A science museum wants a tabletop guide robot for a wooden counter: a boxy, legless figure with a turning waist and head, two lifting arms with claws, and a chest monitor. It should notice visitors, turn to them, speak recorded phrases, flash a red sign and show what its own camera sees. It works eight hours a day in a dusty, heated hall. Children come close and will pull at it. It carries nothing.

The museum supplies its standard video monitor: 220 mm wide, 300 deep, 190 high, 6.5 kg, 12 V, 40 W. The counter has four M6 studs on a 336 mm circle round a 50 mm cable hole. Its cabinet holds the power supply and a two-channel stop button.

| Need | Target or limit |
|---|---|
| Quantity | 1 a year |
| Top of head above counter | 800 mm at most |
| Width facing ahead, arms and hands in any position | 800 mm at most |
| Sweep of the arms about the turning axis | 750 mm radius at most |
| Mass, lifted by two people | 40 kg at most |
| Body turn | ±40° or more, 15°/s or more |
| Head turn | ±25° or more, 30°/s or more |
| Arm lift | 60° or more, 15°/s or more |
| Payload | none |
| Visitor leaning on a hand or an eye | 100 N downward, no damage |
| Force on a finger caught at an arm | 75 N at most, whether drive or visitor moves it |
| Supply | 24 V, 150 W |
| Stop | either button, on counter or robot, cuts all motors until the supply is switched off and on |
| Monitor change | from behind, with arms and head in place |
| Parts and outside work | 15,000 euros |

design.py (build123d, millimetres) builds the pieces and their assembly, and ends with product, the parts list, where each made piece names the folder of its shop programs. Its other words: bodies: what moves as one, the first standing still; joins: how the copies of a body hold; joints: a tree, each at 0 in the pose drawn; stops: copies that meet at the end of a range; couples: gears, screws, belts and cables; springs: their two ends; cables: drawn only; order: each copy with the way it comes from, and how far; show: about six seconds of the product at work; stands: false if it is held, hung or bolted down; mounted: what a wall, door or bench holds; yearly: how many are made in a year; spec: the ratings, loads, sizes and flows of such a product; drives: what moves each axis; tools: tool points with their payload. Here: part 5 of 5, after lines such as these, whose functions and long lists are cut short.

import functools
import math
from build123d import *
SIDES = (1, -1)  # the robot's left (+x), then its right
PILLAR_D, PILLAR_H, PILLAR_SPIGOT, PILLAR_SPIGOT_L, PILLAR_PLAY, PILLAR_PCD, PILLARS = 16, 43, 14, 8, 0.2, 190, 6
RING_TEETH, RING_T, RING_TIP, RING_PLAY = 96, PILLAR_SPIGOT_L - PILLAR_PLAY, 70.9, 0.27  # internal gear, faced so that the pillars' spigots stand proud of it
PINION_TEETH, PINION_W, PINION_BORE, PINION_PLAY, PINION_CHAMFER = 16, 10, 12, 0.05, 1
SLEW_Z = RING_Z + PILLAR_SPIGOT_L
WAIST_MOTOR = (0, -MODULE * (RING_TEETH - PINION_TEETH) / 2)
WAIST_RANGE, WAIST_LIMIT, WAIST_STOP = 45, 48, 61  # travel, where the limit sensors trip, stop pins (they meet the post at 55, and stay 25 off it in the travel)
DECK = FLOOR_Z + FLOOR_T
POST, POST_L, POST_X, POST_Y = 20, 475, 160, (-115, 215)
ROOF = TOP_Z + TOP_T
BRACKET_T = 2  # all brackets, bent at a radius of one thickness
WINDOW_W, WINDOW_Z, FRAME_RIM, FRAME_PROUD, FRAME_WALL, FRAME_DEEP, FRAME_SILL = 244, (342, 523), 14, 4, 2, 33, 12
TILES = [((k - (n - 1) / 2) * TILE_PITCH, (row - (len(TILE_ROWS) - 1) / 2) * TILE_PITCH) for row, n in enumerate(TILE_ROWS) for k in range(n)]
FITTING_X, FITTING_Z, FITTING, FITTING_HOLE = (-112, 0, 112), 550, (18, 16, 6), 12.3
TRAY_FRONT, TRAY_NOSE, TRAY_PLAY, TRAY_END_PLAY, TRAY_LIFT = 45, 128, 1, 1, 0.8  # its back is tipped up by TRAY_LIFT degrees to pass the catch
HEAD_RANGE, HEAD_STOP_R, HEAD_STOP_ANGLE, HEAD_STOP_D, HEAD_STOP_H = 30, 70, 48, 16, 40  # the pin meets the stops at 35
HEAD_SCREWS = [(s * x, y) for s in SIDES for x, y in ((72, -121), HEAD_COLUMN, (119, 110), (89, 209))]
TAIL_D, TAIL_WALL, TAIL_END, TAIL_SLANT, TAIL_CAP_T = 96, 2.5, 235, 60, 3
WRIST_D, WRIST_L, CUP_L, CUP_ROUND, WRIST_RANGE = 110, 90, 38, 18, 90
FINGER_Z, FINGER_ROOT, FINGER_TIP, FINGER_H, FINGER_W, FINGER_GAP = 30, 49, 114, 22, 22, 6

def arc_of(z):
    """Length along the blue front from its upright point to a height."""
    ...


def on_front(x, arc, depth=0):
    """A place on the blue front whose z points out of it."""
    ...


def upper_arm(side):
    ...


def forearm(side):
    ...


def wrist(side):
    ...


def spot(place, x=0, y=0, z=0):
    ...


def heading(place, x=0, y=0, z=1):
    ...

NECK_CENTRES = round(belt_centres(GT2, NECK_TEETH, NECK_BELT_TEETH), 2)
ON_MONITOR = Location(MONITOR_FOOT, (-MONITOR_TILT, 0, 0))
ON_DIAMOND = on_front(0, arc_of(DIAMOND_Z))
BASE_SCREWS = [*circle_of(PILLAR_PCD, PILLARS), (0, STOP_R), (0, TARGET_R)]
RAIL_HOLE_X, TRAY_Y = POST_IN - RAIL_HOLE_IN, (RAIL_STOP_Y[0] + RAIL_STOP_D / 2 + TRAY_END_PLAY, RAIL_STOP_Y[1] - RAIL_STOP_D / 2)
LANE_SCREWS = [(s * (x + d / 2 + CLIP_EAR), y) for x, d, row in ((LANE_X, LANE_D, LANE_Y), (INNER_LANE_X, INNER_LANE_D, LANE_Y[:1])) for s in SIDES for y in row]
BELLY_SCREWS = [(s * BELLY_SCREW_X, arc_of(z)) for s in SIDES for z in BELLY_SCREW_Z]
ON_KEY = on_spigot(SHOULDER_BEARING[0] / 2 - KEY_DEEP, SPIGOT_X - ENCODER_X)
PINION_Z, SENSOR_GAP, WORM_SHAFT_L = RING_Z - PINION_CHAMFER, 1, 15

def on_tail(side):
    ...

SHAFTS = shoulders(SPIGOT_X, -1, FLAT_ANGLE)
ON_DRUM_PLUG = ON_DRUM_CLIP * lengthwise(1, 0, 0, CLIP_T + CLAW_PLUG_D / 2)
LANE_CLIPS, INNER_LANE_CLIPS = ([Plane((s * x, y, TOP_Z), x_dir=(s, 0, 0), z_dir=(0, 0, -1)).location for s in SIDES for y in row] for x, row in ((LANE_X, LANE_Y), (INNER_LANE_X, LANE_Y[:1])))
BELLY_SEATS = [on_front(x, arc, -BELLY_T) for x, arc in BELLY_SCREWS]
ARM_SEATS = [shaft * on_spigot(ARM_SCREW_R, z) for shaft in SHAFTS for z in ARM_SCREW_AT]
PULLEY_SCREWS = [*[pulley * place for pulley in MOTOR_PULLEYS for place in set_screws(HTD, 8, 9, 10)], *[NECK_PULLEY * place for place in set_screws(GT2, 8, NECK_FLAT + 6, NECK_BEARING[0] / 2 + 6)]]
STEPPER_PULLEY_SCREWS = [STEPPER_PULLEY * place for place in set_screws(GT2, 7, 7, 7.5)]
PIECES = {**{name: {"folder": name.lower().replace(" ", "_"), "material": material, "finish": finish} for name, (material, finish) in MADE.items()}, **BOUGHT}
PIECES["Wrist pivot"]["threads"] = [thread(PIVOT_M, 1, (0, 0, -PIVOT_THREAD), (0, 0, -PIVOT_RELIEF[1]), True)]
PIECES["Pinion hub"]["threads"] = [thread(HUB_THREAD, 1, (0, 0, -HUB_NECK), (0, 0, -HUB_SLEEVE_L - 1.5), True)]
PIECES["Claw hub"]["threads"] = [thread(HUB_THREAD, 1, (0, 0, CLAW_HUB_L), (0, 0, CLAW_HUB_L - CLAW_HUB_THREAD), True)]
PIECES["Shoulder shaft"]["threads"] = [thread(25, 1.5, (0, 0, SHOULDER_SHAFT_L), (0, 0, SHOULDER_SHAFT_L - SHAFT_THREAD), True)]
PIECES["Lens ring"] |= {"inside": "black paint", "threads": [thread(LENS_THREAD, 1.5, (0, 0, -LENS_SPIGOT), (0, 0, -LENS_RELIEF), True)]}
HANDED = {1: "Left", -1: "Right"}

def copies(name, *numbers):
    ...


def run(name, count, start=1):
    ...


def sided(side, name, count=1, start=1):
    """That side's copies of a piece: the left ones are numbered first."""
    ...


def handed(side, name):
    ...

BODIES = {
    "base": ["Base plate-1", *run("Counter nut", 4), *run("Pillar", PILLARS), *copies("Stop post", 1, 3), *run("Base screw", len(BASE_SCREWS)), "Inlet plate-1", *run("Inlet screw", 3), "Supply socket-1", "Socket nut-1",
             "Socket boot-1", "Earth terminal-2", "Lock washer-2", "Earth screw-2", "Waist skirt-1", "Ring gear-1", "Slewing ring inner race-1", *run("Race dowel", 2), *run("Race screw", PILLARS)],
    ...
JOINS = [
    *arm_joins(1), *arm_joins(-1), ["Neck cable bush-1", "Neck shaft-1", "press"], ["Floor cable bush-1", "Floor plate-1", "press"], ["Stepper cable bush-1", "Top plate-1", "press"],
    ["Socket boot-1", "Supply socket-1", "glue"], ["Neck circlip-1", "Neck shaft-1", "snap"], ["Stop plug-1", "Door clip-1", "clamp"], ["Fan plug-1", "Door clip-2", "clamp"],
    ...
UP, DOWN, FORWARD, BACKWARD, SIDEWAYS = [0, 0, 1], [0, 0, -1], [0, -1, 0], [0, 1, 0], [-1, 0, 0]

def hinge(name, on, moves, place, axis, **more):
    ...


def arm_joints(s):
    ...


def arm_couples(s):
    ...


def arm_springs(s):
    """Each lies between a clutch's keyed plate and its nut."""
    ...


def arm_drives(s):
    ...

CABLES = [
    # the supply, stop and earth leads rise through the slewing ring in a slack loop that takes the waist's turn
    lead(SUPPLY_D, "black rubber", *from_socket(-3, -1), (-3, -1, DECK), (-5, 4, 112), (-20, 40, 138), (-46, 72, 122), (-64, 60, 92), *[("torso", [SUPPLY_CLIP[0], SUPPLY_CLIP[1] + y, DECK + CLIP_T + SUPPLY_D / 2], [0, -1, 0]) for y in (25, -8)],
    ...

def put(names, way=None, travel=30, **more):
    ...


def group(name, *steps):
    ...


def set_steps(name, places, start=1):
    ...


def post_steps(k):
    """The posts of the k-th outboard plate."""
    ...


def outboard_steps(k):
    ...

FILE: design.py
def hand_steps(s):
    ahead, back, clutch = heading(wrist(s)), heading(wrist(s), z=-1), f"{HANDED[s].lower()} claw clutch"
    return [
        group(f"{HANDED[s].lower()} hand",
              put(sided(s, "Hand")), put(sided(s, "Upper finger"), ahead, 90), put(sided(s, "Lower finger"), path=[[round(v * k, 3) for v in way] for way, k in ((heading(wrist(s), 0, -1, 0), 4), (ahead, 70))]),
              put(sided(s, "Finger pin", 3), [1, 0, 0]), put([*sided(s, "Claw servo"), *sided(s, "Claw servo output")], back, 40), put(sided(s, "Servo screw", 4), SIDEWAYS, 12),
              group(clutch, put(sided(s, "Claw hub")), *[put(piece, SIDEWAYS, 35) for piece in (sided(s, "Claw pinion"), sided(s, "Pinion plate", 1, 2), sided(s, "Claw spring"), sided(s, "Pinion nut", 1, 2))]),
              put(f"@{clutch}", SIDEWAYS, 15), put(sided(s, "Horn screw"), SIDEWAYS, 35)),
        put(f"@{HANDED[s].lower()} hand", ahead, 45), put(sided(s, "Hand screw", 4), ahead, 20),
    ]

def arm_steps(s):
    """The arm slides on its shaft from outside, and comes off the same way before a side cover does."""
    down, along, ahead, inward, pins = heading(upper_arm(s), z=-1), heading(forearm(s), z=-1), heading(wrist(s)), [-s, 0, 0], sided(s, "Cross pin", 4)
    name, wells = HANDED[s].lower(), heading(ARM_SEATS[0])
    return [
        group(f"{name} arm",
              put(handed(s, "shoulder")), put(sided(s, "Arm stop pin", 2), inward), put([*sided(s, "Upper tube"), *sided(s, "Upper rod")], down), put(handed(s, "elbow"), down),
              put([*sided(s, "Forearm tube"), *sided(s, "Forearm rod")], along), put(handed(s, "wrist cup"), along, 40), put(pins, inward, 110),
              put([*sided(s, "Insert", 1, 5), *sided(s, "Pivot insert"), *sided(s, "Friction ring")], ahead), put(sided(s, "Wrist stop screw"), ahead), put(sided(s, "Wrist drum"), ahead),
              put(sided(s, "Drum insert", 4), ahead), *[put(sided(s, piece), ahead, 50) for piece in ("Wrist washer", "Wave washer", "Wrist shim")], put(sided(s, "Wrist pivot"), ahead, 60),
              group(f"{name} plug", put(sided(s, "Drum clip")), put(sided(s, "Claw plug"), heading(wrist(s) * ON_DRUM_PLUG))), put(f"@{name} plug", ahead, 45),
              put(sided(s, "Drum screw"), SIDEWAYS, 20), put(sided(s, "Drum nut"), path=[[12, 0, 0], heading(wrist(s), z=30)]), *hand_steps(s)),
        put(sided(s, "Claw plug", 1, 3), [s, 0, 0], 35), put(f"@{name} arm", [s, 0, 0], 130), put(sided(s, "Arm washer", 2), wells, 35), put(sided(s, "Arm screw", 2), wells, 50),
    ]


def drive_steps(s):
    """Built on its shaft, on the bench, where belt and clutch are set too."""
    inward, outward, name = [-s, 0, 0], [s, 0, 0], HANDED[s].lower()
    spacers, clutch, linings = (sided(s, piece, 2) for piece in ("Shoulder spacer", "Clutch plate", "Clutch lining"))
    near, far = zip(sided(s, "Shoulder bearing outer ring", 2), sided(s, "Shoulder bearing inner ring", 2))
    return [
        group(f"{name} drive",
              put(sided(s, "Shoulder shaft")), put(far, inward, 140), put(spacers[1], inward, 130), put(sided(s, "Encoder key"), heading(SHAFTS[0] * ON_KEY), 10),
              *[put(piece, inward, 120) for piece in (*sided(s, "Encoder ring"), spacers[0], near)], put(sided(s, "Shoulder housing"), outward, 100),
              put(sided(s, "Angle sensor"), BACKWARD), put(sided(s, "Sensor nut", 1, 9), BACKWARD, 35),
              put(sided(s, "Shoulder plate"), inward, 80), put([*sided(s, "Housing screw", 4), *sided(s, "Loom bush")], inward), *post_steps(2 + (s < 0)),
              put([c for piece in ("gearbox", "motor", "motor tags", "motor shaft") for c in sided(s, f"Shoulder {piece}")], outward, 40),
              put(sided(s, "Worm motor washer", 4), inward), put(sided(s, "Worm motor screw", 4), inward),
              put(sided(s, "Motor pulley"), inward), put(sided(s, "Pulley stub"), inward),
              *[put(f"Pulley set screw-{k}", path=[[22 * v for v in heading(place)], [-s * 60, 0, 0]]) for k, place in enumerate(PULLEY_SCREWS[1 - s:3 - s], 2 - s)],
              group(f"{name} pulley", put(sided(s, "Arm pulley")), put(sided(s, "Pulley bush"), inward, 15)),
              *[put(piece, inward, 80) for piece in (*sided(s, "Clutch spacer"), clutch[0], linings[0], f"@{name} pulley", linings[1], clutch[1], *sided(s, "Clutch spring"), *sided(s, "Clutch nut"), *sided(s, "Shaft cable bush"))],
              put(sided(s, "Arm belt"), in_place="wound"),  # an endless belt, looped on with the motor slid in, and tightened by sliding it out
              *outboard_steps(2 + (s < 0))),
        put(f"@{name} drive", inward, 110), put(sided(s, "Plate washer", 4), inward), put(sided(s, "Plate screw", 4), inward),
    ]


def rail_steps(s):
    inward, name = [-s, 0, 0], f"{HANDED[s].lower()} rail"
    return [
        group(name, put(sided(s, "Monitor rail")), put(sided(s, "Clinch nut", 3, 13), heading(ON_MONITOR, z=-1), 10), put(sided(s, "Rail stop", 2), heading(ON_MONITOR))),
        put(f"@{name}", inward), put(sided(s, "Rail washer", 2), inward), put(sided(s, "Rail screw", 2), inward),
    ]


def side_steps(s):
    inward, outward = [-s, 0, 0], [s, 0, 0]
    return [
        group(f"{HANDED[s].lower()} side", put(handed(s, "side cover")), put(sided(s, "Clinch nut", 2, 9), UP, 10), put(handed(s, "pod"), outward), put(sided(s, "Pod screw", 5), inward)),
        put(f"@{HANDED[s].lower()} side", outward, 80), put(sided(s, "Cover screw", 2), DOWN, 10), put(sided(s, "Cover screw", 3, 5), UP, 10),
    ]


def eye_steps(s):
    name, inserts = HANDED[s].lower(), sided(s, "Eye insert", 2)
    return [
        group(f"{name} eye",
              put(handed(s, "eye tail")), *[group(f"{name} {piece}", put(sided(s, f"Eye {piece}")), put(insert, [-s, 0, 0], 10)) for piece, insert in zip(("barrel", "bulkhead"), inserts)],
              put(f"@{name} bulkhead", FORWARD, 220), put(sided(s, "Tail cap"), heading(on_tail(s) * Rot(TAIL_SLANT, 0, 0))), put(f"@{name} barrel", FORWARD, 40),
              group(f"{name} rim", put(sided(s, "Eye rim")), put(sided(s, "Eye disc"), BACKWARD)), put(f"@{name} rim", FORWARD)),
        put(f"@{name} eye", [s, 0, 0]), put(sided(s, "Eye screw", 2), path=[[-s * 40, 0, 0], [0, 0, -50]]),
    ]


OUT_OF_BELLY, INTO_BELLY, OFF_TRAY = heading(ON_DIAMOND), heading(ON_DIAMOND, z=-1), heading(ON_MONITOR)
OUT_OF_CHEST, INTO_CHEST = (heading(on_front(0, arc_of(FITTING_Z)), z=z) for z in (1, -1))
ORDER = [
    group("base",
          put("Base plate-1"), put([*run("Pillar", PILLARS), *copies("Stop post", 1, 3)], UP), put(run("Base screw", len(BASE_SCREWS)), DOWN),
          group("inlet", put("Inlet plate-1"), put("Supply socket-1", UP), put("Socket nut-1", DOWN), put("Socket boot-1", UP)), put("@inlet", UP), put(run("Inlet screw", 3), UP),
          *[put(f"{name}-2", UP) for name in ("Earth terminal", "Lock washer", "Earth screw")],
          put("Waist skirt-1", UP, 60), put("Ring gear-1", UP),
          group("slewing ring", put(["Slewing ring inner race-1", "Slewing ring outer race-1"]), put(run("Race dowel", 2), DOWN, 15), put(run("Race dowel", 2, 3), UP, 15)), put("@slewing ring", UP), put(run("Race screw", PILLARS), UP)),
    put("@base"), put(run("Counter nut", 4), UP),
    group("floor",
          put("Floor plate-1"), put(["Waist gearbox-1", "Waist motor-1", "Waist motor shaft-1"], UP), put(run("Waist motor screw", 4), DOWN),
          group("pinion", put("Pinion hub-1"), *[put(name, DOWN) for name in ("Pinion lining-1", "Waist pinion-1", "Pinion lining-2", "Pinion plate-1", "Pinion spring-1", "Pinion nut-1")]),
          put("@pinion", DOWN), put("Pinion set screw-1", [1, 0, 0], 10),
          *post_steps(1), *outboard_steps(1), put([*run("Stop pin", 2), "Stop post-2"], DOWN), put(run("Stop sleeve", 2), DOWN), put([*run("Stop screw", 2), f"Floor screw-{PILLARS + 1}", "Floor cable bush-1"], UP),
          put(run("Proximity sensor", 3), UP), put(run("Sensor nut", 3), DOWN), put(run("Sensor nut", 3, 4), UP, 40),
          put(run("Post", 4), UP), put(run("Post screw", 4), DOWN)),
    put("@floor", UP, 70), put(run("Floor screw", PILLARS), UP),
    *[put(copies("Slot nut", *range(k, 25, 6)), UP, POST_L) for k in range(1, 7)],  # each is pushed down to its height, where its ball keeps it
    *[put(copies("Clip nut", k, k + 2), UP, POST_L) for k in (1, 2)], *[put(run(name, 4), FORWARD) for name in ("Loom clip", "Clip washer", "Clip screw")],
    group("electronics", put("Electronics plate-1"), put(run("Board standoff", 6), [1, 0, 0]), put(run("Board screw", 6), SIDEWAYS), put("Controller board-1", [1, 0, 0]), put(run("Board screw", 6, 7), [1, 0, 0])),
    group("speaker", put("Speaker bracket-1"), put(run("Small clinch nut", 4), BACKWARD, 10), put("Speaker-1", FORWARD, 40), put(run("Speaker screw", 4), FORWARD)),
    put("@electronics", UP), put("@speaker", UP), put(["Converter-1", "Earth terminal-1", "Supply clip-1"], UP), put(["Lock washer-1", "Clip washer-5"], UP),
    put([*run("Deck screw", 6), "Earth screw-1", "Clip screw-5"], UP, 10),
    *rail_steps(1), *rail_steps(-1), *drive_steps(1), *drive_steps(-1),
    group("top",
          put("Top plate-1"), put(run("Clinch nut", 6), DOWN), put("Stepper cable bush-1", UP),
          group("neck bearings", put("Neck housing-1"), put(["Neck bearing outer ring-2", "Neck bearing inner ring-2"], DOWN, 45), put("Neck spacer-1", DOWN), put(["Neck bearing outer ring-1", "Neck bearing inner ring-1"], DOWN)),
          put("@neck bearings", UP), put(run("Neck housing screw", 4), DOWN), put(["Neck motor-1", "Neck motor stator-1", "Neck motor shaft-1"], UP), put(run("Stepper screw", 4), DOWN), put("Stepper pulley-1", DOWN),
          *set_steps("Small set screw", STEPPER_PULLEY_SCREWS), put(run("Head stop", 2), UP), put(run("Stop screw", 2, 4), DOWN), put("Proximity sensor-4", UP), put("Sensor nut-7", DOWN), put("Sensor nut-8", UP, 40),
          put("Neck ring-1", UP, 50), put(run("Neck ring screw", 4), UP)),
    put("@top", UP), put(run("Post screw", 4, 5), UP),
    group("front",
          put("Front panel-1"), put(run("Cheek", 2), BACKWARD), put("Front cap-1", BACKWARD), put("Screen frame-1", heading(on_front(0, arc_of(sum(WINDOW_Z) / 2))), 45),
          *[put([f"Presence sensor-{k}", f"Sensor window-{k}"], OUT_OF_CHEST) for k in (1, 2, 3)], put(run("Presence sensor nut", 3), INTO_CHEST, 18),
          group("lamps", put("Lamp housing-1"), *[put(f"Insert-{k + 1}", heading(on_front(x, arc))) for k, (x, arc) in enumerate(BELLY_SCREWS)], put(run("Tile", len(TILES)), OUT_OF_BELLY),
                put("Lamp board-1", INTO_BELLY), put(run("Lamp screw", 4), INTO_BELLY)),
          put("@lamps", INTO_BELLY), put("Belly cover-1", OUT_OF_BELLY), *[put(f"Belly {name}-{k}", heading(seat)) for k, seat in enumerate(BELLY_SEATS, 1) for name in ("washer", "screw")]),
    put("@front", FORWARD, 170), *[put(sided(s, "Cheek screw", 3), [s, 0, 0]) for s in SIDES],
    *side_steps(1), *side_steps(-1), *arm_steps(1), *arm_steps(-1),
    group("head",
          put("Neck shaft-1"), put("Neck cable bush-1", DOWN), put("Neck plate-1", UP), put("Head floor-1", UP), put(run("Neck washer", 4), UP), put(run("Neck screw", 4), UP),
          put("Head pin-1", DOWN), put("Stop sleeve-3", DOWN), put("Stop screw-3", UP),
          group("camera", put("Camera bracket-1"), put(run("Small clinch nut", 2, 5), UP, 10), put("Camera-1", FORWARD), put(run("Camera screw", 2), BACKWARD)), put("@camera", UP), put(run("Camera screw", 2, 3), DOWN),
          group("face", put("Head shell-1"), put(run("Head insert", len(HEAD_SCREWS)), DOWN), put("Lens ring-1", FORWARD), put("Lens nut-1", BACKWARD), *eye_steps(1), *eye_steps(-1)), put("@face", UP, 80), put(run("Head screw", len(HEAD_SCREWS)), DOWN)),
    put("@head", UP, 90), put("Pulley spacer-1", DOWN, 35), put("Neck pulley-1", DOWN), put("Neck circlip-1", DOWN, 10),
    *[put(f"Pulley set screw-{k}", path=[[14 * v for v in heading(place)], [0, 0, -30]]) for k, place in enumerate(PULLEY_SCREWS[4:], 5)],
    put("Neck belt-1", in_place="wound"),  # looped on like the arms' belts
    put([*run("Roof clip", len(LANE_CLIPS)), *run("Inner roof clip", 2)], DOWN, 15), *[put(run(f"Roof clip {name}", len(LANE_SCREWS)), DOWN, 15) for name in ("washer", "screw")],
    group("monitor",
          put("Monitor tray-1"), put(run("Clinch nut", 2, 7), heading(ON_MONITOR, z=-1), 10), put(["Monitor case-1", "Picture tube-1", "Deflection yoke-1", "Monitor boards-1"], OFF_TRAY), put(run("Monitor screw", 4), heading(ON_MONITOR, z=-1)),
          put("Monitor strap-1", OFF_TRAY, 200), put(run("Strap screw", 2), OFF_TRAY)),
    put("@monitor", heading(ON_MONITOR * Rot(TRAY_LIFT, 0, 0), 0, 1, 0), 480, turn={"at": spot(ON_MONITOR, 0, TRAY_Y[0], -BRACKET_T), "axis": [1, 0, 0], "angle": TRAY_LIFT}),  # up the rails, and down behind the catch
    put(run("Tray washer", 2), OFF_TRAY), put(run("Tray screw", 2), OFF_TRAY),
    group("door",
          put("Back door-1"), put("Fan-1", FORWARD), *[put(sided(s, "Fan nut", 2), [s, 0, 0], 15) for s in SIDES], put(run("Fan screw", 4), BACKWARD),
          put("Stop button-1", BACKWARD), put("Stop button nut-1", FORWARD), put("Stop contacts-1", FORWARD),
          put(run("Door clip", 2), FORWARD), put(["Stop plug-1", "Fan plug-1"], DOWN, 40), put(run("Door clip screw", 2), BACKWARD), put(run("Door clip washer", 2), FORWARD), put(run("Door clip nut", 2), FORWARD)),
    put("@door", BACKWARD, 60), put(run("Door screw", 6), BACKWARD),
]

product = {
    "name": "Museum guide robot",
    "yearly": 1,
    "pieces": PIECES,
    "bodies": BODIES,
    "joins": JOINS,
    "joints": [
        hinge("waist", "base", "torso", (0, 0, SLEW_Z), UP, range=[-WAIST_RANGE, WAIST_RANGE]),
        hinge("waist motor", "torso", "waist motor", (*WAIST_MOTOR, DECK), UP),
        hinge("waist clutch", "waist motor", "waist pinion", (*WAIST_MOTOR, PINION_Z), UP, holds_by=["Pinion lining-2", "Waist pinion-1"]),
        hinge("head pan", "torso", "head", (0, 0, ROOF), UP, range=[-HEAD_RANGE, HEAD_RANGE]),
        hinge("neck motor", "torso", "neck motor", (0, NECK_CENTRES, ROOF), UP),
        *arm_joints(1), *arm_joints(-1),
    ],
    "stops": [{"joint": f"{HANDED[s].lower()} wrist", "at": end * WRIST_RANGE, "between": [*sided(s, "Wrist drum"), *sided(s, "Wrist stop screw")]} for s in SIDES for end in SIDES],
    "couples": [
        {"follows": "waist motor", "drive": "waist", "ratio": -RING_TEETH / PINION_TEETH, "between": ["Waist pinion-1", "Ring gear-1"]},
        {"follows": "neck motor", "drive": "head pan", "between": ["Stepper pulley-1", "Neck pulley-1"], "belt": "Neck belt-1"},
        *arm_couples(1), *arm_couples(-1),
    ],
    "drives": [
        {"joint": "waist", "by": ["Waist gearbox-1", "Waist motor shaft-1"], "rated": 5, "peak": 10, "speed": 20},
        {"joint": "head pan", "by": ["Neck motor-1", "Neck motor shaft-1"], "rated": 0.8, "peak": 1.1, "speed": 40},
        *arm_drives(1), *arm_drives(-1),
    ],
    "springs": [*arm_springs(1), *arm_springs(-1)],
    "tools": [{"on": sided(s, "Hand")[0], "at": spot(wrist(s), z=FINGER_TIP), "payload_kg": 0} for s in SIDES],  # it carries nothing
    "cables": CABLES,
    "order": ORDER,
    "show": [
        {"move": {"waist": -20, "head pan": -20, "right shoulder": 20}, "seconds": 1.2},
        {"light": True, "seconds": 0.3},
        {"move": {"waist": 0, "right shoulder": 52, "right claw": 9, "left shoulder": 22}, "seconds": 1.6},
        {"move": {"waist": 26, "head pan": 22, "right shoulder": 24, "right claw": -2, "left shoulder": 52, "left claw": 9}, "seconds": 1.5},
        {"move": {"waist": 0, "head pan": 0, "right shoulder": 0, "left shoulder": 0, "right claw": 0, "left claw": 0}, "seconds": 2.4},
    ],
    "stands": False,
    "mounted": ["Base plate-1", *run("Counter nut", 4)],
    "spec": {"grams": 28400, "volts": 24, "watts": 150,
             "loads": [{"on": copy, "newtons": 100, "way": DOWN} for copy in ("Hand-1", "Eye rim-1")]},  # a visitor's hand
}
